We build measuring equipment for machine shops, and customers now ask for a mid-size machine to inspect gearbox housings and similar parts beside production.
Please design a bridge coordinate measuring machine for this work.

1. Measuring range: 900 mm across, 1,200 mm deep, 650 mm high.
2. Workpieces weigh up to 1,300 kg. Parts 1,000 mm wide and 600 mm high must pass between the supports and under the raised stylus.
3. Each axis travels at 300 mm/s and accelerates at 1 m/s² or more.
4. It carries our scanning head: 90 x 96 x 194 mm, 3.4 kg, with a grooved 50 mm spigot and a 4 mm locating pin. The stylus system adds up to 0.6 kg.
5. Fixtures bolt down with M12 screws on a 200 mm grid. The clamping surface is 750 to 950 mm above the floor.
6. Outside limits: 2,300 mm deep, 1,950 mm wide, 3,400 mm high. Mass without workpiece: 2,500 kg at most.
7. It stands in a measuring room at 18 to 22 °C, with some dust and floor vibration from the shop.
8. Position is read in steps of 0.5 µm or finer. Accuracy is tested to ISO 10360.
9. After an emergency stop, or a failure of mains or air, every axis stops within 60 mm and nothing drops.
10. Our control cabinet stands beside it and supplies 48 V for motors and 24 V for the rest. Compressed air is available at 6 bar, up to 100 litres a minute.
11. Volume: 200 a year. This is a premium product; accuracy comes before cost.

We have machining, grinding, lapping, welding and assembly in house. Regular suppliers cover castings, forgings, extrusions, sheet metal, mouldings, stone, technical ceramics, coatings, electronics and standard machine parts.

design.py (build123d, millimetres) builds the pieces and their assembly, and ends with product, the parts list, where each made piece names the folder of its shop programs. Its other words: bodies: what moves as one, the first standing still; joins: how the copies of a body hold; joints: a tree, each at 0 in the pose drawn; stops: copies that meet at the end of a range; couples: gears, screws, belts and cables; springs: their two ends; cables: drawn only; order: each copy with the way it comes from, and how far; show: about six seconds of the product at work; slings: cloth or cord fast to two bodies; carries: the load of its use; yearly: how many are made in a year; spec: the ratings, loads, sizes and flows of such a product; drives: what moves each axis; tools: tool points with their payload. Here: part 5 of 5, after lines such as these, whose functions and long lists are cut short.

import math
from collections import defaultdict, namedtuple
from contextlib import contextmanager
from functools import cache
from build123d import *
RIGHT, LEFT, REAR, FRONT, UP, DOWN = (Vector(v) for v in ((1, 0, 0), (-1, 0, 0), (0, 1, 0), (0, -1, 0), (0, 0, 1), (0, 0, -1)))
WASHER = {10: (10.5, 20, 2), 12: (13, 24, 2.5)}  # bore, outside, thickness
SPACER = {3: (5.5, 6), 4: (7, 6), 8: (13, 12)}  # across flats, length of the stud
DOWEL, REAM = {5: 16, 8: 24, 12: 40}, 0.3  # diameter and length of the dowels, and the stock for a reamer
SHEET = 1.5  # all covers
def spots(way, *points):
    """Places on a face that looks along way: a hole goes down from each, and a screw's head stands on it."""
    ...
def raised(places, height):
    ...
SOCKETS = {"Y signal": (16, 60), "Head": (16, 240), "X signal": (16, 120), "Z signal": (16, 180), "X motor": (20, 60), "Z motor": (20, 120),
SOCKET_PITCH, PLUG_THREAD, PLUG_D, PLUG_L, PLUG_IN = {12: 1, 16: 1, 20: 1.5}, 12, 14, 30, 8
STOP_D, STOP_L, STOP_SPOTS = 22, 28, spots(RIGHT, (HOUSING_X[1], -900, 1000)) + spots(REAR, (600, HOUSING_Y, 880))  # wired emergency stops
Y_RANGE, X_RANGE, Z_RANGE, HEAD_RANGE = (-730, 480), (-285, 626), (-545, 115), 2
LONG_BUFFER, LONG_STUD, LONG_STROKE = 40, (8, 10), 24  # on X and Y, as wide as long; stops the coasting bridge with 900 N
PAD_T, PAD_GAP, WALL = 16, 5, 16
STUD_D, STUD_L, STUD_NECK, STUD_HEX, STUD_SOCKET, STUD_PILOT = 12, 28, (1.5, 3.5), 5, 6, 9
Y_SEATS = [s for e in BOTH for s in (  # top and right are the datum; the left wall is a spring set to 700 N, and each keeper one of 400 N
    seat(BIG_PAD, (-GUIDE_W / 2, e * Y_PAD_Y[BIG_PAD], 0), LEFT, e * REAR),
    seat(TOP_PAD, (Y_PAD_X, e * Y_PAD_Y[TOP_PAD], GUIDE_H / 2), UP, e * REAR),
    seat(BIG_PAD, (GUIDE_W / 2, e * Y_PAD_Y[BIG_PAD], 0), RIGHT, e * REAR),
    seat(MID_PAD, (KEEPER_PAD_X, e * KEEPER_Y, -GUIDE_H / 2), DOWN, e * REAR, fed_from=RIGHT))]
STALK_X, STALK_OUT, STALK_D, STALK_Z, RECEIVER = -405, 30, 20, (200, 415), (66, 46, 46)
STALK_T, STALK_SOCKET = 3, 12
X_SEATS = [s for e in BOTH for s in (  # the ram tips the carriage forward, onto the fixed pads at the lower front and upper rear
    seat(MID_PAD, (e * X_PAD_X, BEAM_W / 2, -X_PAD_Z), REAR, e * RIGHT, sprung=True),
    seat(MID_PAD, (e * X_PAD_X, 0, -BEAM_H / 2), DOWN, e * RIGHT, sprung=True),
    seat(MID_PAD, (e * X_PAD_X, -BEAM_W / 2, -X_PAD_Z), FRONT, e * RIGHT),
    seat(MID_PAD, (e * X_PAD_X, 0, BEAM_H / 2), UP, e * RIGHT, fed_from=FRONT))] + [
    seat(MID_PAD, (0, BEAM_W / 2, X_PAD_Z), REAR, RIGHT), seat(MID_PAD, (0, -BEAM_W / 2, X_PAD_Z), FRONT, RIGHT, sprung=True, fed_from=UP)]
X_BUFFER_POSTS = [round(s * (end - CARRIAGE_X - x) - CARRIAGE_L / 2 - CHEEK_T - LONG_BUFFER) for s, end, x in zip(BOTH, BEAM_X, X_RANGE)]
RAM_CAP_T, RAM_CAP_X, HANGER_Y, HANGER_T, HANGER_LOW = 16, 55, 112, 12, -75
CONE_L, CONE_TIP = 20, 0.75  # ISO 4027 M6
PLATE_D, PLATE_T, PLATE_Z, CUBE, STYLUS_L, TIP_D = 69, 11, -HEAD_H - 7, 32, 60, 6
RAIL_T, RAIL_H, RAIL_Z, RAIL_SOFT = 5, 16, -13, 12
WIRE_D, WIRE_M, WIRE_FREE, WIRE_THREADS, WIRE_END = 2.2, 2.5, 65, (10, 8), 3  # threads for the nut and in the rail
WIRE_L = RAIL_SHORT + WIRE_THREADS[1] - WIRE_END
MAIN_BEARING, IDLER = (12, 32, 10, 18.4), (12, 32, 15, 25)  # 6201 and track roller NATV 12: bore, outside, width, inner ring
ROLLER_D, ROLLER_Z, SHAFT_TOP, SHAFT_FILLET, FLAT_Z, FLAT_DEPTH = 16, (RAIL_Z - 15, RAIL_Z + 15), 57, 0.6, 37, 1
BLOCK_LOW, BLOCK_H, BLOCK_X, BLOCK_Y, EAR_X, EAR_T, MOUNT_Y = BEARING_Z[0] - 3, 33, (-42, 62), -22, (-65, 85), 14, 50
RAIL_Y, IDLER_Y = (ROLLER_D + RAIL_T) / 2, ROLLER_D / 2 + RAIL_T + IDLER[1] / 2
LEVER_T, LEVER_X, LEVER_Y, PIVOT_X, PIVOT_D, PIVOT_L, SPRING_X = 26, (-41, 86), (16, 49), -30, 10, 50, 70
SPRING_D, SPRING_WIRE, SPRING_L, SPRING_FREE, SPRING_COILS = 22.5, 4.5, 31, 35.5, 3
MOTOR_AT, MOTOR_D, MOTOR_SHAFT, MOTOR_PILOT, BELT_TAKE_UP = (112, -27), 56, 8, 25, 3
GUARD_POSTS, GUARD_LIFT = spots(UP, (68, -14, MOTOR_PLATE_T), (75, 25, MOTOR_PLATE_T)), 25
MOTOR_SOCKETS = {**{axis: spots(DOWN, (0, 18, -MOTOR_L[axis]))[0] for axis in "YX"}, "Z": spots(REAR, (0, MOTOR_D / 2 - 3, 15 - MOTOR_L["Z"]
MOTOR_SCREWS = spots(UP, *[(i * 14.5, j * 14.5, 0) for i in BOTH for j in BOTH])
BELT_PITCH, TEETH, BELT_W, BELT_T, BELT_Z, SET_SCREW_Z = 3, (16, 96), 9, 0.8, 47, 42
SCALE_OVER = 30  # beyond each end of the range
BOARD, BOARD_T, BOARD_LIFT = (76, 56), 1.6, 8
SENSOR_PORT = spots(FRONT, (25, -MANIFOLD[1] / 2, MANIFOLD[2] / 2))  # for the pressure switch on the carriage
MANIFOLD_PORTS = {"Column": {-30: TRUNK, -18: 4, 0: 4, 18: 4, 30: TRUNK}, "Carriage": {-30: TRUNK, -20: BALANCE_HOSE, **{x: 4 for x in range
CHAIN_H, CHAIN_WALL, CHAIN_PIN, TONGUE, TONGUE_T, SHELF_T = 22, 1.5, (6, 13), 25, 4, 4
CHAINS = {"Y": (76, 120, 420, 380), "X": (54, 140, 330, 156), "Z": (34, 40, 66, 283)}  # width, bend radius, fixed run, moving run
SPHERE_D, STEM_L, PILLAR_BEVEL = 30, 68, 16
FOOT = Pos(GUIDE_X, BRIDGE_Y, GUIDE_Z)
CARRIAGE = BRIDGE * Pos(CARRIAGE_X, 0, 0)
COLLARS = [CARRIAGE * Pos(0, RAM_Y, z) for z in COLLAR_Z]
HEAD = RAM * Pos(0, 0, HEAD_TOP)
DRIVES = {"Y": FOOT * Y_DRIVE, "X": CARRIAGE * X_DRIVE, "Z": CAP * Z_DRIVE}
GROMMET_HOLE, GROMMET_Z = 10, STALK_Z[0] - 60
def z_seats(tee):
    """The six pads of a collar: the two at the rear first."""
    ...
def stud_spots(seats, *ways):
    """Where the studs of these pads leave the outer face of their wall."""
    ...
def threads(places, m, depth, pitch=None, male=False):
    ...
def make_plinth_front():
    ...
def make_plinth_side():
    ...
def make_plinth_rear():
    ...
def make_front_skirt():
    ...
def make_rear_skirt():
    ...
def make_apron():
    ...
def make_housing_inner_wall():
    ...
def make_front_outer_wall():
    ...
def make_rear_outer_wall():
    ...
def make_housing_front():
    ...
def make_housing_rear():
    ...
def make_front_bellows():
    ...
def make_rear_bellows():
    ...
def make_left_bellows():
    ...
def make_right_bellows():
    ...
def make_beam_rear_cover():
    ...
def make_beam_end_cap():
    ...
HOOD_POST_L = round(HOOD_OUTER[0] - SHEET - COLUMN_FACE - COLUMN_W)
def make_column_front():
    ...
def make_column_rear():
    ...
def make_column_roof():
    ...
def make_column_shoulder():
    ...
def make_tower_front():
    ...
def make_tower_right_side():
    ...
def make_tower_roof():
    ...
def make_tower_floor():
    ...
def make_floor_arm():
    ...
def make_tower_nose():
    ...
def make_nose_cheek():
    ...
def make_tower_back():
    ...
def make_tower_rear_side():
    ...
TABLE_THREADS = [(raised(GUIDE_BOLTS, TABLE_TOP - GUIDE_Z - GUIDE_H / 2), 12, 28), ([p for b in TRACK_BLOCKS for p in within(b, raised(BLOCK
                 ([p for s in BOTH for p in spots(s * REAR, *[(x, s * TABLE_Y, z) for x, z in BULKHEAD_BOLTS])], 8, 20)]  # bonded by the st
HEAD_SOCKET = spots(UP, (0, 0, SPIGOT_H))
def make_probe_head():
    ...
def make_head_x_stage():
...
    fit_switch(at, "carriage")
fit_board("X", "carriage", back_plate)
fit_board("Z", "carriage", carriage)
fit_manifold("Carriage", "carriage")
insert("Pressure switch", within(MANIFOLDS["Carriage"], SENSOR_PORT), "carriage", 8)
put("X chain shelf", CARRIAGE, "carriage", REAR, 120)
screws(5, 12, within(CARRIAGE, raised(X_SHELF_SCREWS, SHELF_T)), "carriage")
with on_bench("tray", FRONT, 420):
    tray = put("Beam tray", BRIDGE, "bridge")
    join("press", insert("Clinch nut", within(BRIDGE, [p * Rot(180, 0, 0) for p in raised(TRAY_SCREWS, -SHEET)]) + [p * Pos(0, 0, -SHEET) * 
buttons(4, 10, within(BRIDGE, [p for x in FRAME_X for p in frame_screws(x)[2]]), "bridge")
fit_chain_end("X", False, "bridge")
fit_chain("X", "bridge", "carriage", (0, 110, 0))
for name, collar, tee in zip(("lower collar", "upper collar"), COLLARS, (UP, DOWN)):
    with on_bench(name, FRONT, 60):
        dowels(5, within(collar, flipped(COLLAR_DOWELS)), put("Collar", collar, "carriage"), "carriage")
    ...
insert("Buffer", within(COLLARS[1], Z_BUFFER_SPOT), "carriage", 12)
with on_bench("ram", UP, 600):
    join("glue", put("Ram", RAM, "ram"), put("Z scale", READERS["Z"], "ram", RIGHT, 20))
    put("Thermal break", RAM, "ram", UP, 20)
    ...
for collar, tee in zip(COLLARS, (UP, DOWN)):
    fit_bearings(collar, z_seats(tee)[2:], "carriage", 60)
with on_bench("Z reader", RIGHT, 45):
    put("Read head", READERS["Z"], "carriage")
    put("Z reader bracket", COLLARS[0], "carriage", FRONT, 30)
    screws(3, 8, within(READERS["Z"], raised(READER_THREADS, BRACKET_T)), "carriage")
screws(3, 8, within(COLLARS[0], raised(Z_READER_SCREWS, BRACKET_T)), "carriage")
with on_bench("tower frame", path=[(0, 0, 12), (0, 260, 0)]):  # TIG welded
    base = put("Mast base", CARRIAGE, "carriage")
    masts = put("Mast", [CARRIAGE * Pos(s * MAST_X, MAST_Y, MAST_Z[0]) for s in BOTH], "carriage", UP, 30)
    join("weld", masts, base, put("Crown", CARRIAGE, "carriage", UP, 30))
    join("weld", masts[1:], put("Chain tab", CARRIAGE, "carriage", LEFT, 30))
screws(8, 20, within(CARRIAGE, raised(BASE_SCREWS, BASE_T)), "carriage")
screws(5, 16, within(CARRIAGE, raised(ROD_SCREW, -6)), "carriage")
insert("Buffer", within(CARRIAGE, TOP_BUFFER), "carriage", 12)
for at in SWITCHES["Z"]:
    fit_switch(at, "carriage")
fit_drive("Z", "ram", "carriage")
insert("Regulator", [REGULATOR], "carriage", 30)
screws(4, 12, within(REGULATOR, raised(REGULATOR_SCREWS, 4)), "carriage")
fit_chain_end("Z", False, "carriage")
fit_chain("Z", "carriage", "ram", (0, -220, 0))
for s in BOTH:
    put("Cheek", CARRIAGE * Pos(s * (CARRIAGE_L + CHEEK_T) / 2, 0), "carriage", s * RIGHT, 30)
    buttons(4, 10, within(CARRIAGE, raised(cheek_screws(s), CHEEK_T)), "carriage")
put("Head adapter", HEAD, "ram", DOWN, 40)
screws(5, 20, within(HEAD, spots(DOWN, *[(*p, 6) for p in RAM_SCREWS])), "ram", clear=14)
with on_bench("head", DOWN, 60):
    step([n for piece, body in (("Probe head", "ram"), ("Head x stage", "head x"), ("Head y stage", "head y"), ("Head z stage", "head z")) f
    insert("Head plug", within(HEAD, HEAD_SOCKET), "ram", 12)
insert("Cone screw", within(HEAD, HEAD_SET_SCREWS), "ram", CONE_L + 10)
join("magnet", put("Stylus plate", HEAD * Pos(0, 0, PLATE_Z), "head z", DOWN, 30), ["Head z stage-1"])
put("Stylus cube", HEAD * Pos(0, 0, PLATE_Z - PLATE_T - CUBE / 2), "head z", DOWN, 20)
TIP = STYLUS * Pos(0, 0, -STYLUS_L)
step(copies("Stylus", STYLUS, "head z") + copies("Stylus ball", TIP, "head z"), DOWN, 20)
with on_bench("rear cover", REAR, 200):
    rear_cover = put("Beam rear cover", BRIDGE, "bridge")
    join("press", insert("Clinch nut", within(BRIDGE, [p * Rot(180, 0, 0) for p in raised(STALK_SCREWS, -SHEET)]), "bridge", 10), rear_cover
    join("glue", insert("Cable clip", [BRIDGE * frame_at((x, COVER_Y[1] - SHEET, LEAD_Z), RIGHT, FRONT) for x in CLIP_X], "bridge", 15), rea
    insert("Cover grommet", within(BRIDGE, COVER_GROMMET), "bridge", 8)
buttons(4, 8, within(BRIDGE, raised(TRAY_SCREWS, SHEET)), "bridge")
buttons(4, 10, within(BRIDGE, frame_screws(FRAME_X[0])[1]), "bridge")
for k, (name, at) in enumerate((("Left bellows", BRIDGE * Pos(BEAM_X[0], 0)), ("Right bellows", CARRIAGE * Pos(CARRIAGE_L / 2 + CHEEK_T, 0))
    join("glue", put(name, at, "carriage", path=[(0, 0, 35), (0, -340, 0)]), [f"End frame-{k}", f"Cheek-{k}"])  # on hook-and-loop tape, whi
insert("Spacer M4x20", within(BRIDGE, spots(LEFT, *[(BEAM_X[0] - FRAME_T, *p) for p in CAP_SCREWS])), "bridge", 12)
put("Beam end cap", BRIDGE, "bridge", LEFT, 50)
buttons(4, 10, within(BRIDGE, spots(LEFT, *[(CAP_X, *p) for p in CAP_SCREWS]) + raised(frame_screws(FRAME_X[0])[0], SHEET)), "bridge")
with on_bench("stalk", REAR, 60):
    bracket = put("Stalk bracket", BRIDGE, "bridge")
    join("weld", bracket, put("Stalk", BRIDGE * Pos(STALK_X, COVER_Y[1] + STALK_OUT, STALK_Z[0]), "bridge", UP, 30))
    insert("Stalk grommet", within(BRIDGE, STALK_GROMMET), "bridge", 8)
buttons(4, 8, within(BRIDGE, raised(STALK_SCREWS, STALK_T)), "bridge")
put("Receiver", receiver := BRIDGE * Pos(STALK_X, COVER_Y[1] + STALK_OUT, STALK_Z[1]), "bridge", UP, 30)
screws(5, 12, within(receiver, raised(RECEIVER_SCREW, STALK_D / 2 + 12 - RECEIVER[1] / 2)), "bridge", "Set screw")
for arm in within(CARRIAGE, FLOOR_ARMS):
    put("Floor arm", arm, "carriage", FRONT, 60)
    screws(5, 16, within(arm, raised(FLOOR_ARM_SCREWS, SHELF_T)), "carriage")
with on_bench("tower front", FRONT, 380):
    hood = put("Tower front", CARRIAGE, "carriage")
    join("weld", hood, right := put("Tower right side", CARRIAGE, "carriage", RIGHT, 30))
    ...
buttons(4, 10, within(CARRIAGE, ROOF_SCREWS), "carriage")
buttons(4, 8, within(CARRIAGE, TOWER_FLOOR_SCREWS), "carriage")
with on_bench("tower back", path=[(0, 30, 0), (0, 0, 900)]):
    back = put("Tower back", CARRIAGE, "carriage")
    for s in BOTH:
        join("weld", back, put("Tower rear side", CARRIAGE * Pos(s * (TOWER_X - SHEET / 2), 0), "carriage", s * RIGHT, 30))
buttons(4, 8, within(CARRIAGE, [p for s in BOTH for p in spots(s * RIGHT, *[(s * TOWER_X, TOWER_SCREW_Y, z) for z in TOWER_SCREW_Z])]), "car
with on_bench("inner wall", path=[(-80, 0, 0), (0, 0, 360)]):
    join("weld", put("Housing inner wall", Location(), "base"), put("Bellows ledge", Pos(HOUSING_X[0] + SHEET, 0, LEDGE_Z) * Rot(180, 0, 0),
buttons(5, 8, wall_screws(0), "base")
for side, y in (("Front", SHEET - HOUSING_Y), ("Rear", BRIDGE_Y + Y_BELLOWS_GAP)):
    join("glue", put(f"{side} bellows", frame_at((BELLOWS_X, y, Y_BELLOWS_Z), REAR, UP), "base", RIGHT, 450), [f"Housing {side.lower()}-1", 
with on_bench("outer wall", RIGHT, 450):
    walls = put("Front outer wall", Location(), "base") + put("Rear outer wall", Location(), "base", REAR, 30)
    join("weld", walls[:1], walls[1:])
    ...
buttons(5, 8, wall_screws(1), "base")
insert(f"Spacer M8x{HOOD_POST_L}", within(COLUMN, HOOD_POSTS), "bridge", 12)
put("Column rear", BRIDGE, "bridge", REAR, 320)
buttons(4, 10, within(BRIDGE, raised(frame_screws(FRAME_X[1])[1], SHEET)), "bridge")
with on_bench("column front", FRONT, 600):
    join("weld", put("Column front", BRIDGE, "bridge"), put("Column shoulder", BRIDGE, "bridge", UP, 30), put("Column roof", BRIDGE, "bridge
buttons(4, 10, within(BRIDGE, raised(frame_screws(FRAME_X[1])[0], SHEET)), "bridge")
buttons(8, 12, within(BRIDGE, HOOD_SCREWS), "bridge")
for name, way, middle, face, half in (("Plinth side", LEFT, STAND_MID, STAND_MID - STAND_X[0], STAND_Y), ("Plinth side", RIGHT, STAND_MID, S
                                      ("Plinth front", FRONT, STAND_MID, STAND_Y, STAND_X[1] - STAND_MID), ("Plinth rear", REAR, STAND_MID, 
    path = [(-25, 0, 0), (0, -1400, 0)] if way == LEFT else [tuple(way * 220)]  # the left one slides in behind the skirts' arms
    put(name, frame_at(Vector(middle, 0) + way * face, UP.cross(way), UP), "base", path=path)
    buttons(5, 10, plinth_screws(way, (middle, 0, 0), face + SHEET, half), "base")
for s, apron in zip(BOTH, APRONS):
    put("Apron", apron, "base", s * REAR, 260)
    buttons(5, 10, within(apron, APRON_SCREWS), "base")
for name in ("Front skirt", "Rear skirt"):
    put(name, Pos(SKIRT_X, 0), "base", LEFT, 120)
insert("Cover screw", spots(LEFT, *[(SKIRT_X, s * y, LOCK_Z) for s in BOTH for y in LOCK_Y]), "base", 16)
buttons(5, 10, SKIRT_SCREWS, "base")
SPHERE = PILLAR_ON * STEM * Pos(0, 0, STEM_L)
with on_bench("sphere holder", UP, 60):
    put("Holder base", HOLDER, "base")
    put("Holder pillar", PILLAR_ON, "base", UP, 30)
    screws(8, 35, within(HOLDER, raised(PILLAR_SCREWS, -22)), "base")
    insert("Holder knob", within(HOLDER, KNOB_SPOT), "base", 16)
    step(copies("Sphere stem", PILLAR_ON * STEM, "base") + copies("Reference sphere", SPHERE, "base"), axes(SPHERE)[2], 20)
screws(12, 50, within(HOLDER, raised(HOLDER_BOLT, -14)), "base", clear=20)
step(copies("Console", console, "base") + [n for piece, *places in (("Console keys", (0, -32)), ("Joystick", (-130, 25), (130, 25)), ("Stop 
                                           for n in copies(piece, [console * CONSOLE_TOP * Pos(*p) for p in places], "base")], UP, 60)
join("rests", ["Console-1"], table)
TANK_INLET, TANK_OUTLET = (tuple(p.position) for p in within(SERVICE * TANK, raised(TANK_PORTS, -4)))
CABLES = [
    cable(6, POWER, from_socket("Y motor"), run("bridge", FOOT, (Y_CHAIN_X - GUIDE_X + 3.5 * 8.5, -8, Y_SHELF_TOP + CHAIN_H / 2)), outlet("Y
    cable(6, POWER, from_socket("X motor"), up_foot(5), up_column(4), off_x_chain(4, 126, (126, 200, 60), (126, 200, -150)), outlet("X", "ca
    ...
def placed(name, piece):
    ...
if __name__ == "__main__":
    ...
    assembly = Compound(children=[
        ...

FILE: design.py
        *placed("Collar", make_collar()),  # Collar
        *placed("Small pad", make_small_pad()),  # Small pad
        *placed("Ram", make_ram()),  # Ram
        *placed("Z scale", make_scale(*Z_RANGE)),  # Z scale
        *placed("Thermal break", make_thermal_break()),  # Thermal break
        *placed("Ram cap", make_ram_cap()),  # Ram cap
        *placed("Balance cylinder", make_balance_cylinder()),  # Balance cylinder
        *placed("Balance rod", make_balance_rod()),  # Balance rod
        *placed("Hanger", make_hanger()),  # Hanger
        *placed("Z reader bracket", make_z_reader_bracket()),  # Z reader bracket
        *placed("Mast base", make_mast_base()),  # Mast base
        *placed("Mast", make_mast()),  # Mast
        *placed("Crown", make_crown()),  # Crown
        *placed("Chain tab", make_chain_tab()),  # Chain tab
        *placed("Z motor", make_motor("Z")),  # Z motor
        *placed("Z rotor", make_rotor("Z")),  # Z rotor
        *placed("Z rail", make_z_rail()),  # Z rail
        *placed("Regulator", make_regulator()),  # Regulator
        *placed("Z chain end", make_chain_end("Z")),  # Z chain end
        *placed("Z chain", make_chain("Z")),  # Z chain
        *placed("Cheek", make_cheek()),  # Cheek
        *placed("Head adapter", make_head_adapter()),  # Head adapter
        *placed("Probe head", make_probe_head()),  # Probe head
        *placed("Head plug", make_plug()),  # Head plug
        *placed("Cone screw", make_cone_screw()),  # Cone screw
        *placed("Head x stage", make_head_x_stage()),  # Head x stage
        *placed("Head y stage", make_head_y_stage()),  # Head y stage
        *placed("Head z stage", make_head_z_stage()),  # Head z stage
        *placed("Stylus plate", make_stylus_plate()),  # Stylus plate
        *placed("Stylus cube", make_stylus_cube()),  # Stylus cube
        *placed("Stylus", make_stylus()),  # Stylus
        *placed("Stylus ball", make_stylus_ball()),  # Stylus ball
        *placed("Beam rear cover", make_beam_rear_cover()),  # Beam rear cover
        *placed("Cable clip", make_cable_clip()),  # Cable clip
        *placed("Cover grommet", make_grommet(SHEET)),  # Cover grommet
        *placed("Left bellows", make_left_bellows()),  # Left bellows
        *placed("Right bellows", make_right_bellows()),  # Right bellows
        *placed("Beam end cap", make_beam_end_cap()),  # Beam end cap
        *placed("Stalk bracket", make_stalk_bracket()),  # Stalk bracket
        *placed("Stalk", make_stalk()),  # Stalk
        *placed("Stalk grommet", make_grommet(STALK_T)),  # Stalk grommet
        *placed("Receiver", make_receiver()),  # Receiver
        *placed("Floor arm", make_floor_arm()),  # Floor arm
        *placed("Tower front", make_tower_front()),  # Tower front
        *placed("Tower right side", make_tower_right_side()),  # Tower right side
        *placed("Tower roof", make_tower_roof()),  # Tower roof
        *placed("Tower floor", make_tower_floor()),  # Tower floor
        *placed("Tower nose", make_tower_nose()),  # Tower nose
        *placed("Nose cheek", make_nose_cheek()),  # Nose cheek
        *placed("Tower back", make_tower_back()),  # Tower back
        *placed("Tower rear side", make_tower_rear_side()),  # Tower rear side
        *placed("Housing inner wall", make_housing_inner_wall()),  # Housing inner wall
        *placed("Bellows ledge", make_bellows_ledge()),  # Bellows ledge
        *placed("Front bellows", make_front_bellows()),  # Front bellows
        *placed("Rear bellows", make_rear_bellows()),  # Rear bellows
        *placed("Front outer wall", make_front_outer_wall()),  # Front outer wall
        *placed("Rear outer wall", make_rear_outer_wall()),  # Rear outer wall
        *placed("Housing front", make_housing_front()),  # Housing front
        *placed("Housing rear", make_housing_rear()),  # Housing rear
        *placed("Wired stop", make_wired_stop()),  # Wired stop
        *placed("Stop nut", ring(STOP_D, STOP_D + 7, 5)),  # Stop nut
        *placed("Column rear", make_column_rear()),  # Column rear
        *placed("Column front", make_column_front()),  # Column front
        *placed("Column shoulder", make_column_shoulder()),  # Column shoulder
        *placed("Column roof", make_column_roof()),  # Column roof
        *placed("Plinth side", make_plinth_side()),  # Plinth side
        *placed("Plinth front", make_plinth_front()),  # Plinth front
        *placed("Plinth rear", make_plinth_rear()),  # Plinth rear
        *placed("Apron", make_apron()),  # Apron
        *placed("Front skirt", make_front_skirt()),  # Front skirt
        *placed("Rear skirt", make_rear_skirt()),  # Rear skirt
        *placed("Cover screw", make_cover_screw()),  # Cover screw
        *placed("Holder base", make_holder_base()),  # Holder base
        *placed("Holder pillar", make_holder_pillar()),  # Holder pillar
        *placed("Holder knob", make_holder_knob()),  # Holder knob
        *placed("Sphere stem", make_sphere_stem()),  # Sphere stem
        *placed("Reference sphere", make_reference_sphere()),  # Reference sphere
        *placed("Console", make_console()),  # Console
        *placed("Console keys", make_console_keys()),  # Console keys
        *placed("Joystick", make_joystick()),  # Joystick
        *placed("Stop button", make_stop_button()),  # Stop button
        *placed("Speed knob", make_speed_knob()),  # Speed knob
        *placed("Dowel 5x16", make_dowel(5)),  # Dowel 5x16
        *placed("Dowel 8x24", make_dowel(8)),  # Dowel 8x24
        *placed("Dowel 12x40", make_dowel(12)),  # Dowel 12x40
        *placed("Button screw M4x8", make_button_screw(4, 8)),  # Button screw M4x8
        *placed("Button screw M4x10", make_button_screw(4, 10)),  # Button screw M4x10
        *placed("Button screw M5x8", make_button_screw(5, 8)),  # Button screw M5x8
        *placed("Button screw M5x10", make_button_screw(5, 10)),  # Button screw M5x10
        *placed("Button screw M8x12", make_button_screw(8, 12)),  # Button screw M8x12
        *placed("Screw M3x6", make_screw(3, 6)),  # Screw M3x6
        *placed("Screw M3x8", make_screw(3, 8)),  # Screw M3x8
        *placed("Screw M3x16", make_screw(3, 16)),  # Screw M3x16
        *placed("Screw M4x8", make_screw(4, 8)),  # Screw M4x8
        *placed("Screw M4x12", make_screw(4, 12)),  # Screw M4x12
        *placed("Screw M4x25", make_screw(4, 25)),  # Screw M4x25
        *placed("Screw M5x12", make_screw(5, 12)),  # Screw M5x12
        *placed("Screw M5x16", make_screw(5, 16)),  # Screw M5x16
        *placed("Screw M5x20", make_screw(5, 20)),  # Screw M5x20
        *placed("Screw M5x35", make_screw(5, 35)),  # Screw M5x35
        *placed("Screw M6x20", make_screw(6, 20)),  # Screw M6x20
        *placed("Screw M6x25", make_screw(6, 25)),  # Screw M6x25
        *placed("Screw M6x30", make_screw(6, 30)),  # Screw M6x30
        *placed("Screw M6x35", make_screw(6, 35)),  # Screw M6x35
        *placed("Screw M6x45", make_screw(6, 45)),  # Screw M6x45
        *placed("Screw M6x50", make_screw(6, 50)),  # Screw M6x50
        *placed("Screw M8x20", make_screw(8, 20)),  # Screw M8x20
        *placed("Screw M8x25", make_screw(8, 25)),  # Screw M8x25
        *placed("Screw M8x35", make_screw(8, 35)),  # Screw M8x35
        *placed("Screw M10x30", make_screw(10, 30)),  # Screw M10x30
        *placed("Screw M10x45", make_screw(10, 45)),  # Screw M10x45
        *placed("Screw M12x50", make_screw(12, 50)),  # Screw M12x50
        *placed("Screw M12x200", make_screw(12, 200)),  # Screw M12x200
        *placed("Set screw M3x6", make_set_screw(3, 6)),  # Set screw M3x6
        *placed("Set screw M5x6", make_set_screw(5, 6)),  # Set screw M5x6
        *placed("Set screw M5x12", make_set_screw(5, 12)),  # Set screw M5x12
        *placed("Spacer M3x8", make_spacer(3, 8)),  # Spacer M3x8
        *placed("Spacer M4x20", make_spacer(4, 20)),  # Spacer M4x20
        *placed("Spacer M4x25", make_spacer(4, 25)),  # Spacer M4x25
        *placed("Spacer M8x95", make_spacer(8, 95)),  # Spacer M8x95
        *placed("Spacer M8x160", make_spacer(8, 160)),  # Spacer M8x160
        *placed("Spacer M8x175", make_spacer(8, 175)),  # Spacer M8x175
    ])

S235, DC01, AL6061, AL5052, A356 = "mild steel S235", "steel DC01", "aluminium 6061-T6", "aluminium 5052-H32", "aluminium A356"
GREY, DARK, BLACK, ZINC, BARE, CAST, GOLD = "#cdd0d8 paint", "#4c5258 paint", "#141414 paint", "zinc steel", "aluminium", "aluminium", "#b9ae8a anodised aluminium"
GRANITE, ALUMINA, BLUE = {"material": "granite", "finish": "#30322f paint"}, {"material": "alumina ceramic", "finish": "#e9e4d6 paint"}, {"material": "fabric", "finish": "#1a1f9c plastic"}
HEAD_UNIT, CONSOLE_UNIT = "active scanning probe head with three voice-coil motors and a holding magnet", "wireless joystick console with emergency stop"
MOTORS = {"Y": ("DC servo motor 48 V 120 W 0.38 Nm with tachometer", 1450), "X": ("DC servo motor 48 V 80 W 0.25 Nm with tachometer", 1100),
          "Z": ("DC servo motor 48 V 120 W 0.38 Nm with tachometer and 24 V spring brake 1 Nm", 1800)}
SOCKET_INSERTS = {"motor": "2 contacts 63 V 12 A and 4 of 2 A", "signal": "16 contacts 30 V 1.5 A", "Head": "17 contacts 30 V 1.5 A", "Safety": "8 contacts 30 V 2 A"}
STUD_THREAD = threads(spots(UP, (0, 0, STUD_L)), STUD_D, STUD_L - STUD_NECK[1], 1, male=True)


def made(material, finish, *names):
    return {name: {"folder": name.lower().replace(" ", "_"), "material": material, "finish": finish} for name in names}


def bought(name, finish, grams, **more):
    return {"bought": name, "finish": finish, "grams": grams, **more}


def male(m, start, length, pitch=None):
    return threads(spots(UP, (0, 0, start)), m, length, pitch, male=True)


PIECES = {
    **made(S235, DARK, "Stand leg", "Stand foot plate", "Stand top plate", "Low cross tie", "Low side tie", "Top cross tie", "Top side tie",
           "Skirt arm", "Skirt bar", "Skirt low bar", "Apron rib"),
    **made(DC01, BLACK, "Plinth front", "Plinth rear", "Plinth side", "Stalk bracket"),
    **made(S235, BLACK, "Stalk"),
    **made(DC01, GREY, "Front skirt", "Rear skirt", "Apron", "Housing inner wall", "Front outer wall", "Rear outer wall", "Housing front",
           "Housing rear"),
    **made(S235, GREY, "Bellows ledge"),
    **made(DC01, ZINC, "Reader bracket", "Reader slide", "Z reader bracket"),
    **made("galvanised steel DX51D", ZINC, "Chain trough"),
    **made(S235, ZINC, "Guide end plate", "Service plate", "Front bulkhead", "Rear bulkhead", "Rail anchor", "Y chain shelf", "X chain shelf",
           "Floor arm"),
    **made(AL5052, GREY, "Beam tray", "Beam rear cover", "Beam end cap", "Leg cover", "Leg plate", "Column front", "Column rear", "Column roof",
           "Column shoulder", "Tower front", "Tower right side", "Tower roof", "Tower floor", "Tower nose", "Nose cheek", "Tower back",
           "Tower rear side"),
    **made(AL5052, BARE, "Cheek", "Front bellows bracket", "Rear bellows bracket", "End frame", "Chain tab", "Mast base", "Crown", "Motor plate",
           "Belt guard"),
    **made("aluminium 6063-T6", BARE, "Mast"),
    **made("aluminium 6063-T6", "#f2f2f0 paint", "Track"),
    **made(A356, CAST, "Guided foot", "Column", "Support leg", "Carriage"),
    **made(AL6061, BARE, "Keeper", "Back plate", "Collar", "Ram cap", "Hanger", "Head adapter", "Drive housing", "Bearing spacer"),
    **made(AL6061, GOLD, "Shoe", "Track block", "Track stop"),
    **made(AL6061, "#4a4d52 anodised aluminium", "Top pad", "Large pad", "Medium pad", "Small pad"),
    **made(AL6061, "#3d4752 paint", "Holder pillar"),
    **made("cast iron", "#3a3630 paint", "Holder base"),
    **made("steel C45", "blackened steel", "Pressure lever"),
    **made("stainless steel 420", "stainless steel", "Ball stud", "Spring stud"),
    **made("stainless steel 303", "stainless steel", "Table insert"),
    **made("case-hardening steel 16MnCr5", "steel", "Drive shaft"),
    **made("steel C45", "steel", "Y rail", "X rail", "Z rail"),
    **made("spring steel", "steel", "Pressure spring", "Rail wire"),
    **made("phenolic laminate", "#6b4226 plastic", "Thermal break"),
    **made("FR4", "green plastic", "Axis board"),
    "Table": {"bought": "granite surface plate 1465 x 1580 x 220, lapped, with bonded inserts", **GRANITE, "grams": 1460000, "threads": [t for holes in TABLE_THREADS for t in threads(*holes)]},
    "Y guide": {"bought": "granite straight edge 170 x 120 x 1870, lapped on four faces", **GRANITE, "grams": 111000, "threads": threads(GUIDE_THREADS, 10, 25)},
    "Guide riser": {"bought": "granite parallel 90 x 70 x 1580", **GRANITE, "grams": 29200},
    "Beam": {"bought": "hollow alumina guide beam 140 x 260 x 1538, lapped", **ALUMINA, "grams": 62000, "threads": threads(BEAM_THREADS, 8, 20)},
    "Ram": {"bought": "hollow alumina guide beam 80 x 80 x 980, lapped", **ALUMINA, "grams": 9400, "threads": threads(RAM_THREADS, 5, 14)},
    "Levelling foot": bought("levelling foot M20, 100 across", ZINC, 1100, threads=male(20, 90, 62)),
    "Foot nut": {"bought": "ISO4035 M20"},
    "Washer M12": {"bought": "ISO7089 M12"},
    "Beam screw": bought("socket head screw M10 x 30 with captive washer, DIN 6900", ZINC, 34, material="steel", threads=male(10, 0, 30 - WASHER[10][2])),
    "Cone screw": bought(f"cone point set screw ISO 4027 M6 x {CONE_L}", "blackened steel", 3, material="steel", threads=male(6, 0, CONE_L + CONE_TIP - 3)),
    "Wire nut": {"bought": "ISO10511 M2.5"},
    **{f"Dowel {d}x{length}": {"bought": f"ISO2338 {d}x{length}"} for d, length in DOWEL.items()},
    "Isolator": bought("elastomer machine mount 125 x 90, 12 kN", "black rubber", 4200, material="steel"),
    **{f"{name} socket": bought(f"panel socket M{d} x {SOCKET_PITCH[d]}, {SOCKET_INSERTS[name.split()[-1]]}, coded {code} degrees", "nickel", d + 6, threads=male(d, 0, 10, SOCKET_PITCH[d]))
       for name, (d, code) in SOCKETS.items()},
    **{f"{name} plug": bought(f"keyed cable plug M12 x 1, {SOCKET_INSERTS[kind]}", "nickel", 18, threads=male(PLUG_THREAD, 0, PLUG_IN, 1))
       for name, kind in (("Motor", "motor"), ("Head", "Head"))},
    "Wired stop": bought("emergency stop button 22, latching, two positive-break contacts 24 V 1 A", "#c8281e plastic", 35, threads=male(STOP_D, 0, STOP_L, 1)),
    "Stop nut": bought("ring nut M22 x 1", "black plastic", 2, threads=threads(spots(UP, (0, 0, 5)), STOP_D, 5, 1)),
    "Reservoir": bought("air reservoir 2 litres, 16 bar, with a check valve at its inlet", "stainless steel", 1300, threads=threads(TANK_SCREWS, 5, 9)),
    "Pressure switch": bought("air pressure switch M5, 24 V, opens under 4.6 bar", "brass", 20, threads=male(5, 0, 5)),
    "Air unit": bought("fine filter 0.01 micron and regulator G1/4, 6 to 5 bar, with pressure switch", "#3a5f8f plastic", 480),
    "Regulator": bought("relieving precision air regulator G1/8, 0.1 to 6 bar", "#8a8f96 plastic", 150),
    **{f"{name} manifold": bought(f"push-in air manifold for 4 to 8 mm tube, {len(ports)} ways", "#3c8fd8 plastic", 60, threads=threads(SENSOR_PORT * (name == "Carriage"), 5, 8))
       for name, ports in MANIFOLD_PORTS.items()},
    **{f"Air {kind}": bought(f"push-in swivel {kind} M5 for 4 mm tube, with its seal", "brass", 5, threads=male(5, 0, 5)) for kind in ("tee", "elbow")},
    "Nozzle": bought("sapphire air nozzle 2 x 2, bore 0.2", "clear", 0.02, material="glass"),
    "Lock nut": {"bought": "ISO4035 M12x1"},
    "Pad ball": {"bought": "BALL 8"},
    "Disc spring stack": bought("disc spring stack of eight DIN 2093 A 8, 210 N", "blackened steel", 1, material="spring steel"),
    "Buffer": bought("cellular polyurethane rubber buffer 25 x 20 with M6 stud, 4 J", "black rubber", 12, material="rubber", threads=male(6, 0, 8)),
    "Long buffer": bought("cellular polyurethane rubber buffer 40 x 40 with M8 stud, 38 N/mm, 11 J", "black rubber", 35, material="rubber", threads=male(LONG_STUD[0], 0, LONG_STUD[1])),
    "Main inner ring": {"bought": "BEARING 6201"}, "Main outer ring": {"bought": "BEARING 6201"},

    **{f"Idler {side} ring": bought("needle bearing track roller NATV 12, 12 x 32 x 15, sealed", "steel", 39) for side in ("inner", "outer")},
    "Idler pin": {"bought": "ISO2338 12x26"},
    "Pivot screw": bought("shoulder screw ISO 7379 10 x 50, M8", "blackened steel", 45, threads=male(8, 0, 13)),
    "Motor pulley": bought("timing pulley 3M, 16 teeth, for 9 mm belt", BARE, 9, threads=threads(spots(RIGHT, (PULLEY_HUB[0], 0, SET_SCREW_Z)), 3, PULLEY_HUB[0] - MOTOR_SHAFT / 2)),
    "Drive pulley": bought("timing pulley 3M, 96 teeth, for 9 mm belt", BARE, 112, threads=threads(spots(LEFT, (-PULLEY_HUB[1], 0, SET_SCREW_Z)), 5, PULLEY_HUB[1] - MAIN_BEARING[0] / 2)),
    "Belt": bought("timing belt 411-3M-9", "black rubber", 9, material="rubber"),
    **{f"{axis} motor": bought(name, "#222426 paint", grams - 420, threads=threads(MOTOR_SCREWS, 4, 9) + threads(raised([MOTOR_SOCKETS[axis]], PLUG_IN), PLUG_THREAD, PLUG_IN + 1, 1))
       for axis, (name, grams) in MOTORS.items()},
    **{f"{axis} rotor": bought(name, "steel", 420) for axis, (name, _) in MOTORS.items()},
    **{f"{axis} scale": bought(f"glass-ceramic scale floating in its carrier, 12 x 3, for {round(b - a)} of travel", "#d8b04a paint", round((b - a + 2 * SCALE_OVER) * 0.09), material="glass")
       for axis, (a, b) in zip("YXZ", (Y_RANGE, X_RANGE, Z_RANGE))},
    **{f"{axis} chain": bought(f"band cable chain {width} x {CHAIN_H}, radius {radius}, to open", "black plastic", round((sum(runs) + math.pi * radius) * (0.06 + width / 600)), material="PA6")
       for axis, (width, radius, *runs) in CHAINS.items()},
    **{f"{axis} chain end": bought(f"end bracket with strain relief, for a cable chain {width} wide", "black plastic", round(width / 8), material="PA6") for axis, (width, *_) in CHAINS.items()},
    "Read head": bought("optical encoder read head 5 V, 0.2 micron", "#70757c paint", 12, threads=threads(READER_THREADS, 3, 8)),
    "End switch": bought("diffuse light switch 24 V with background suppression, settable from 5 to 180 mm", "#e0b020 plastic", 20),
    "Thermistor": bought("surface temperature sensor, NTC thermistor 10k to 0.1 K in an aluminium cap 10 x 5, with its lead", BARE, 2),
    "Balance cylinder": bought("low-friction air cylinder 25 x 690", "stainless steel", 620, threads=male(16, RAM_CAP_T - 1, RAM_CAP_T - 1, 1.5)),
    "Balance rod": bought("low-friction air cylinder 25 x 690", "stainless steel", 230, threads=threads(spots(UP, (0, 0, ROD_TOP)), 5, 13)),
    "Probe head": bought(HEAD_UNIT, "#c9cbd0 paint", 2300, threads=threads(HEAD_SOCKET, PLUG_THREAD, PLUG_IN + 1, 1)),
    "Head x stage": bought(HEAD_UNIT, BARE, 450), "Head y stage": bought(HEAD_UNIT, BARE, 350), "Head z stage": bought(HEAD_UNIT, "#26282a paint", 250),
    "Stylus plate": bought("stylus change plate 69, M5", "#26282a paint", 95, material="steel", threads=male(5, -PLATE_T, 6)),
    "Stylus cube": bought("stylus cube M5, five ways", "stainless steel", 110, threads=threads(CUBE_HOLES, 5, 8)),
    "Stylus": bought("stylus M5 x 60 with 6 mm ruby ball", "steel", 14, threads=male(5, 6, 6)), "Stylus ball": bought("stylus M5 x 60 with 6 mm ruby ball", "#b0102a plastic", 0.5),
    "Holder knob": bought("knurled knob 26 with stud M6", "black plastic", 30, threads=male(6, 0, 12)),
    "Sphere stem": bought("ceramic reference sphere 30 on its stem, M6", "blackened steel", 60, threads=male(6, 0, 9)), "Reference sphere": bought("ceramic reference sphere 30 on its stem, M6", "#f4f0e0 paint", 55),
    "Console": bought(CONSOLE_UNIT, "#c8c8d4 plastic", 1900), "Console keys": bought(CONSOLE_UNIT, "#7e8886 plastic", 60), "Joystick": bought(CONSOLE_UNIT, "black plastic", 110),
    "Stop button": bought(CONSOLE_UNIT, "#c8281e plastic", 40), "Speed knob": bought(CONSOLE_UNIT, "black plastic", 15),
    "Receiver": bought("radio receiver for the console, 24 V", "black plastic", 110, threads=threads(RECEIVER_SCREW, 5, (RECEIVER[1] - STALK_D) / 2)),
    "Cable clamp": bought("rubber-lined two-part cable clamp, six ways", "black plastic", 18, material="PA6"),
    "Cable clip": bought("self-adhesive clip for 4 mm cable", "white plastic", 0.6, material="PA6"),
    **{f"{name} bellows": {"bought": f"pleated way cover, {name.lower()}", **BLUE, "grams": grams} for name, grams in (("Front", 900), ("Rear", 800), ("Left", 950), ("Right", 1100))},
    "Cover screw": bought("panel screw M8 with a flat head 28 across", "#1c2250 plastic", 18, material="steel", threads=male(8, 0, 11)),
    **{f"{name} grommet": bought(f"rubber grommet {GROMMET_HOLE} for {sheet:g} mm sheet", "black rubber", 0.5, material="rubber") for name, sheet in (("Cover", SHEET), ("Stalk", STALK_T))},
    "Clinch nut": {"bought": "CLINCH M4"},
    **{f"Spacer M{m}x{length}": bought(f"steel hexagon spacer M{m} x {length}, male and female", ZINC, round(length * SPACER[m][0] ** 2 / 150, 1), threads=spacer_threads(m, length))
       for m, length in ((3, BOARD_LIFT), (4, 20), (4, GUARD_LIFT), *[(8, length) for length in (HOOD_POST_L, *X_BUFFER_POSTS)])},
    **{name: {"bought": f"{norm} {name.split()[-1]}"} for name in PLACES for kind, norm in (("Screw", "ISO4762"), ("Button screw", "ISO7380"), ("Set screw", "ISO4026")) if name.startswith(f"{kind} M")},
}
for name, planned in {
    "Ball stud": STUD_THREAD, "Spring stud": STUD_THREAD, "Guided foot": threads(stud_spots(Y_SEATS, UP, LEFT, RIGHT), STUD_D, WALL, 1), "Keeper": threads(KEEPER_STUD, STUD_D, WALL, 1),
    "Carriage": threads(stud_spots(X_SEATS, UP, DOWN, FRONT), STUD_D, WALL, 1), "Back plate": threads(stud_spots(X_SEATS, REAR), STUD_D, WALL, 1),
    "Collar": threads(stud_spots(z_seats(UP), LEFT, RIGHT, FRONT, REAR), STUD_D, WALL, 1),
    "Rail wire": male(WIRE_M, WIRE_THREADS[0], WIRE_THREADS[0]) + male(WIRE_M, WIRE_L, WIRE_THREADS[1]),
    **{f"{axis} rail": threads(rail_threads(axis), WIRE_M, WIRE_THREADS[1] + 1) for axis in "YXZ"},
}.items():
    PIECES[name]["threads"] = planned


def point(frame, *at):
    return tuple((frame * Pos(*at)).position)


def hinge(axis, name, on, at, **more):
    return {"name": f"{axis} {name}", "type": "hinge", "on": on, "moves": f"{axis} {name}", "at": point(DRIVES[axis], *at), "axis": tuple(axes(DRIVES[axis])[2]), **more}


def slide(name, on, moves, frame, way, travel):
    return {"name": name, "type": "slide", "on": on, "moves": moves, "at": tuple(frame.position), "axis": tuple(way), "range": travel}


def off_sphere(way, gap, seconds):
    """A move that leaves this gap between the stylus ball and the reference sphere; under zero, the head yields by as much."""
    slides, head = SPHERE.position - TIP.position + way * ((SPHERE_D + TIP_D) / 2 + 0.1 + gap), way * max(-gap, 0)
    return {"move": {joint: round(v, 2) + 0 for joint, v in zip(("X", "Y", "Z", "head x", "head y", "head z"), (*slides, *head))}, "seconds": seconds}


CARRIERS = {"Y": ("bridge", "Guided foot-1"), "X": ("carriage", "Back plate-1"), "Z": ("ram", "Hanger-1")}
LEVER_LIFT = math.degrees((MOUNT_Y - LEVER_Y[1]) / (LEVER_X[1] - 4 - PIVOT_X))
THRUST = {axis: round(torque * TEETH[1] / TEETH[0] * 0.94 / (ROLLER_D / 2000)) for axis, torque in (("Y", 0.38), ("X", 0.25), ("Z", 0.38))}

product = {
    "name": "Bridge coordinate measuring machine 900 x 1200 x 650",
    "yearly": 200,
    "pieces": PIECES,
    "bodies": dict(BODIES),
    "joins": JOINS,
    "joints": [
        slide("Y", "base", "bridge", FOOT, REAR, Y_RANGE), slide("X", "bridge", "carriage", CARRIAGE, RIGHT, X_RANGE), slide("Z", "carriage", "ram", COLLARS[1], UP, Z_RANGE),
        *[slide(f"head {a}", on, f"head {a}", HEAD * Pos(0, 0, -95), way, (-HEAD_RANGE, HEAD_RANGE)) for a, on, way in (("x", "ram", RIGHT), ("y", "head x", REAR), ("z", "head y", UP))],
        *[joint for axis, (body, _) in CARRIERS.items() for joint in (
            hinge(axis, "shaft", body, (0, 0, BLOCK_H / 2)), hinge(axis, "rotor", body, (*MOTOR_AT, 0)),
            hinge(axis, "lever", body, (PIVOT_X, IDLER_Y, RAIL_Z), range=(0, round(LEVER_LIFT, 1))), hinge(axis, "idler", f"{axis} lever", (0, IDLER_Y, RAIL_Z)))],
    ],
    "stops": [{"joint": joint, "at": at, "between": pair} for joint, travel, pairs in (
        ("Y", Y_RANGE, (["Guided foot-1", "Long buffer-1"], ["Guided foot-1", "Long buffer-2"])), ("X", X_RANGE, (["Cheek-1", "Long buffer-3"], ["Cheek-2", "Long buffer-4"])),
        ("Z", Z_RANGE, (["Ram cap-1", "Buffer-1"], ["Hanger-1", "Buffer-2"])),
        *[(f"head {a}", (-HEAD_RANGE, HEAD_RANGE), [[f"Head {a} stage-1", outer]] * 2) for a, outer in (("x", "Probe head-1"), ("y", "Head x stage-1"), ("z", "Head y stage-1"))],
    ) for at, pair in zip(travel, pairs)],
    "couples": [couple for k, axis in enumerate(CARRIERS, 1) for couple in (
        {"follows": f"{axis} shaft", "drive": axis, "between": [f"Drive shaft-{k}", f"{axis} rail-1"], "friction": True},
        {"follows": f"{axis} idler", "drive": axis, "between": [f"Idler outer ring-{k}", f"{axis} rail-1"], "friction": True},
        {"follows": f"{axis} rotor", "drive": f"{axis} shaft", "between": [f"Motor pulley-{k}", f"Drive pulley-{k}"], "belt": f"Belt-{k}"})],
    "springs": [{"copy": f"Pressure spring-{k}", "from": [f"{axis} lever", point(DRIVES[axis], SPRING_X, MOUNT_Y - SPRING_L, RAIL_Z)], "to": [body, point(DRIVES[axis], SPRING_X, MOUNT_Y, RAIL_Z)]}
                for k, (axis, (body, _)) in enumerate(CARRIERS.items(), 1)],
    "slings": [["Front bellows-1", "base", "bridge"], ["Rear bellows-1", "base", "bridge"], ["Left bellows-1", "bridge", "carriage"], ["Right bellows-1", "bridge", "carriage"],
               ["Y chain-1", "base", "bridge"], ["X chain-1", "bridge", "carriage"], ["Z chain-1", "carriage", "ram"]],
    "drives": [*[{"joint": axis, "by": [f"{axis} motor-1", f"{axis} rotor-1"], "rated": THRUST[axis], "peak": 2 * THRUST[axis], "speed": 300, "brake": axis == "Z"} for axis in CARRIERS],
               *[{"joint": f"head {a}", "by": [outer, f"Head {a} stage-1"], "rated": rated, "peak": rated + 2, "speed": 20}  # each coil gives 1 N; z is rated with its motor-set balance spring
                 for a, outer, rated in (("x", "Probe head-1", 1), ("y", "Head x stage-1", 1), ("z", "Head y stage-1", 11))]],
    "tools": [{"on": "Stylus ball-1", "at": tuple(TIP.position), "payload_kg": 0.6}],
    "carries": [{"on": ["Table-1"], "newtons": 12750}],
    # The controller's cabinet, with the mains and its fuses, is left out; every line ends at the service plate. Rails and what they feed:
    #   48 V, 3 x 7 A peak: the controller's three servo amplifiers -> the three motor sockets -> Y, X and Z motor, each with its tachometer pair
    #   24 V, 0.5 A to lift the brake, then 12 V and 3 W to hold it off: the controller's brake output -> Z motor socket -> Z brake, in the Z motor's cable
    #   24 V, 0.3 A each: the controller -> the three signal sockets -> Y, X and Z axis board, which makes 5 V for its read head and line driver,
    #       feeds its two end switches, and returns counts, switches and its thermistor to the controller's inputs;
    #       the Y board also serves the receiver, and the X board the pressure switch on the carriage
    #   24 V, 1 A: the controller's head electronics -> head socket -> coils, sensors and holding magnet of the head
    #   24 V, 0.1 A, two channels: the safety relay -> safety socket -> both wired stop buttons and the air unit's pressure switch, in series.
    #       The console's stop button and the carriage's pressure switch trip the same relay through the controller.
    #       The amplifiers then brake at 1.2 m/s2 (38 mm). After 0.3 s, or at once if the mains fail, the relay cuts 48 V and the brake's 24 V,
    #       and its break contacts lay 2.7 ohms across each motor, which stops the bridge from full speed within 45 mm.
    #       Past an end switch the relay also trips at more than 70 mm/s.
    #   Air, 6 bar and 100 litres a minute (28 for the pads, 45 to lift the ram): filter and regulator, 5 bar -> check valve and reservoir, which floats
    #       the pads for 4 s more -> column manifold -> nine Y pads, and the carriage manifold -> 22 X and Z pads and the balance regulator
    "cables": CABLES,
    "order": ORDER[0],
    "show": [{"move": {"Y": 250, "X": 480}, "seconds": 1.2}, off_sphere(UP, 300, 1.4),
             *[off_sphere(way, gap, seconds) for way, lead in ((UP, 0.8), (RIGHT, 0.25), (FRONT, 0.25)) for gap, seconds in ((14, lead), (-1.5, 0.2), (14, 0.15))],
             {"move": {"Z": -200}, "seconds": 0.4}, {"move": {"Y": -560, "X": 380}, "seconds": 1}, {"move": {"Z": -535}, "seconds": 0.8}, {"move": {"Z": 0}, "seconds": 1}],
    "spec": {"size": [1700, 2040, 3030], "grams": 2250000, "volts": 48, "watts": 380, "mates": [["Table insert-1", "M12"]],
             "flows": [{"of": "air", "bar": 5, "in": TANK_INLET, "out": TANK_OUTLET, "bore": 6}]},
}
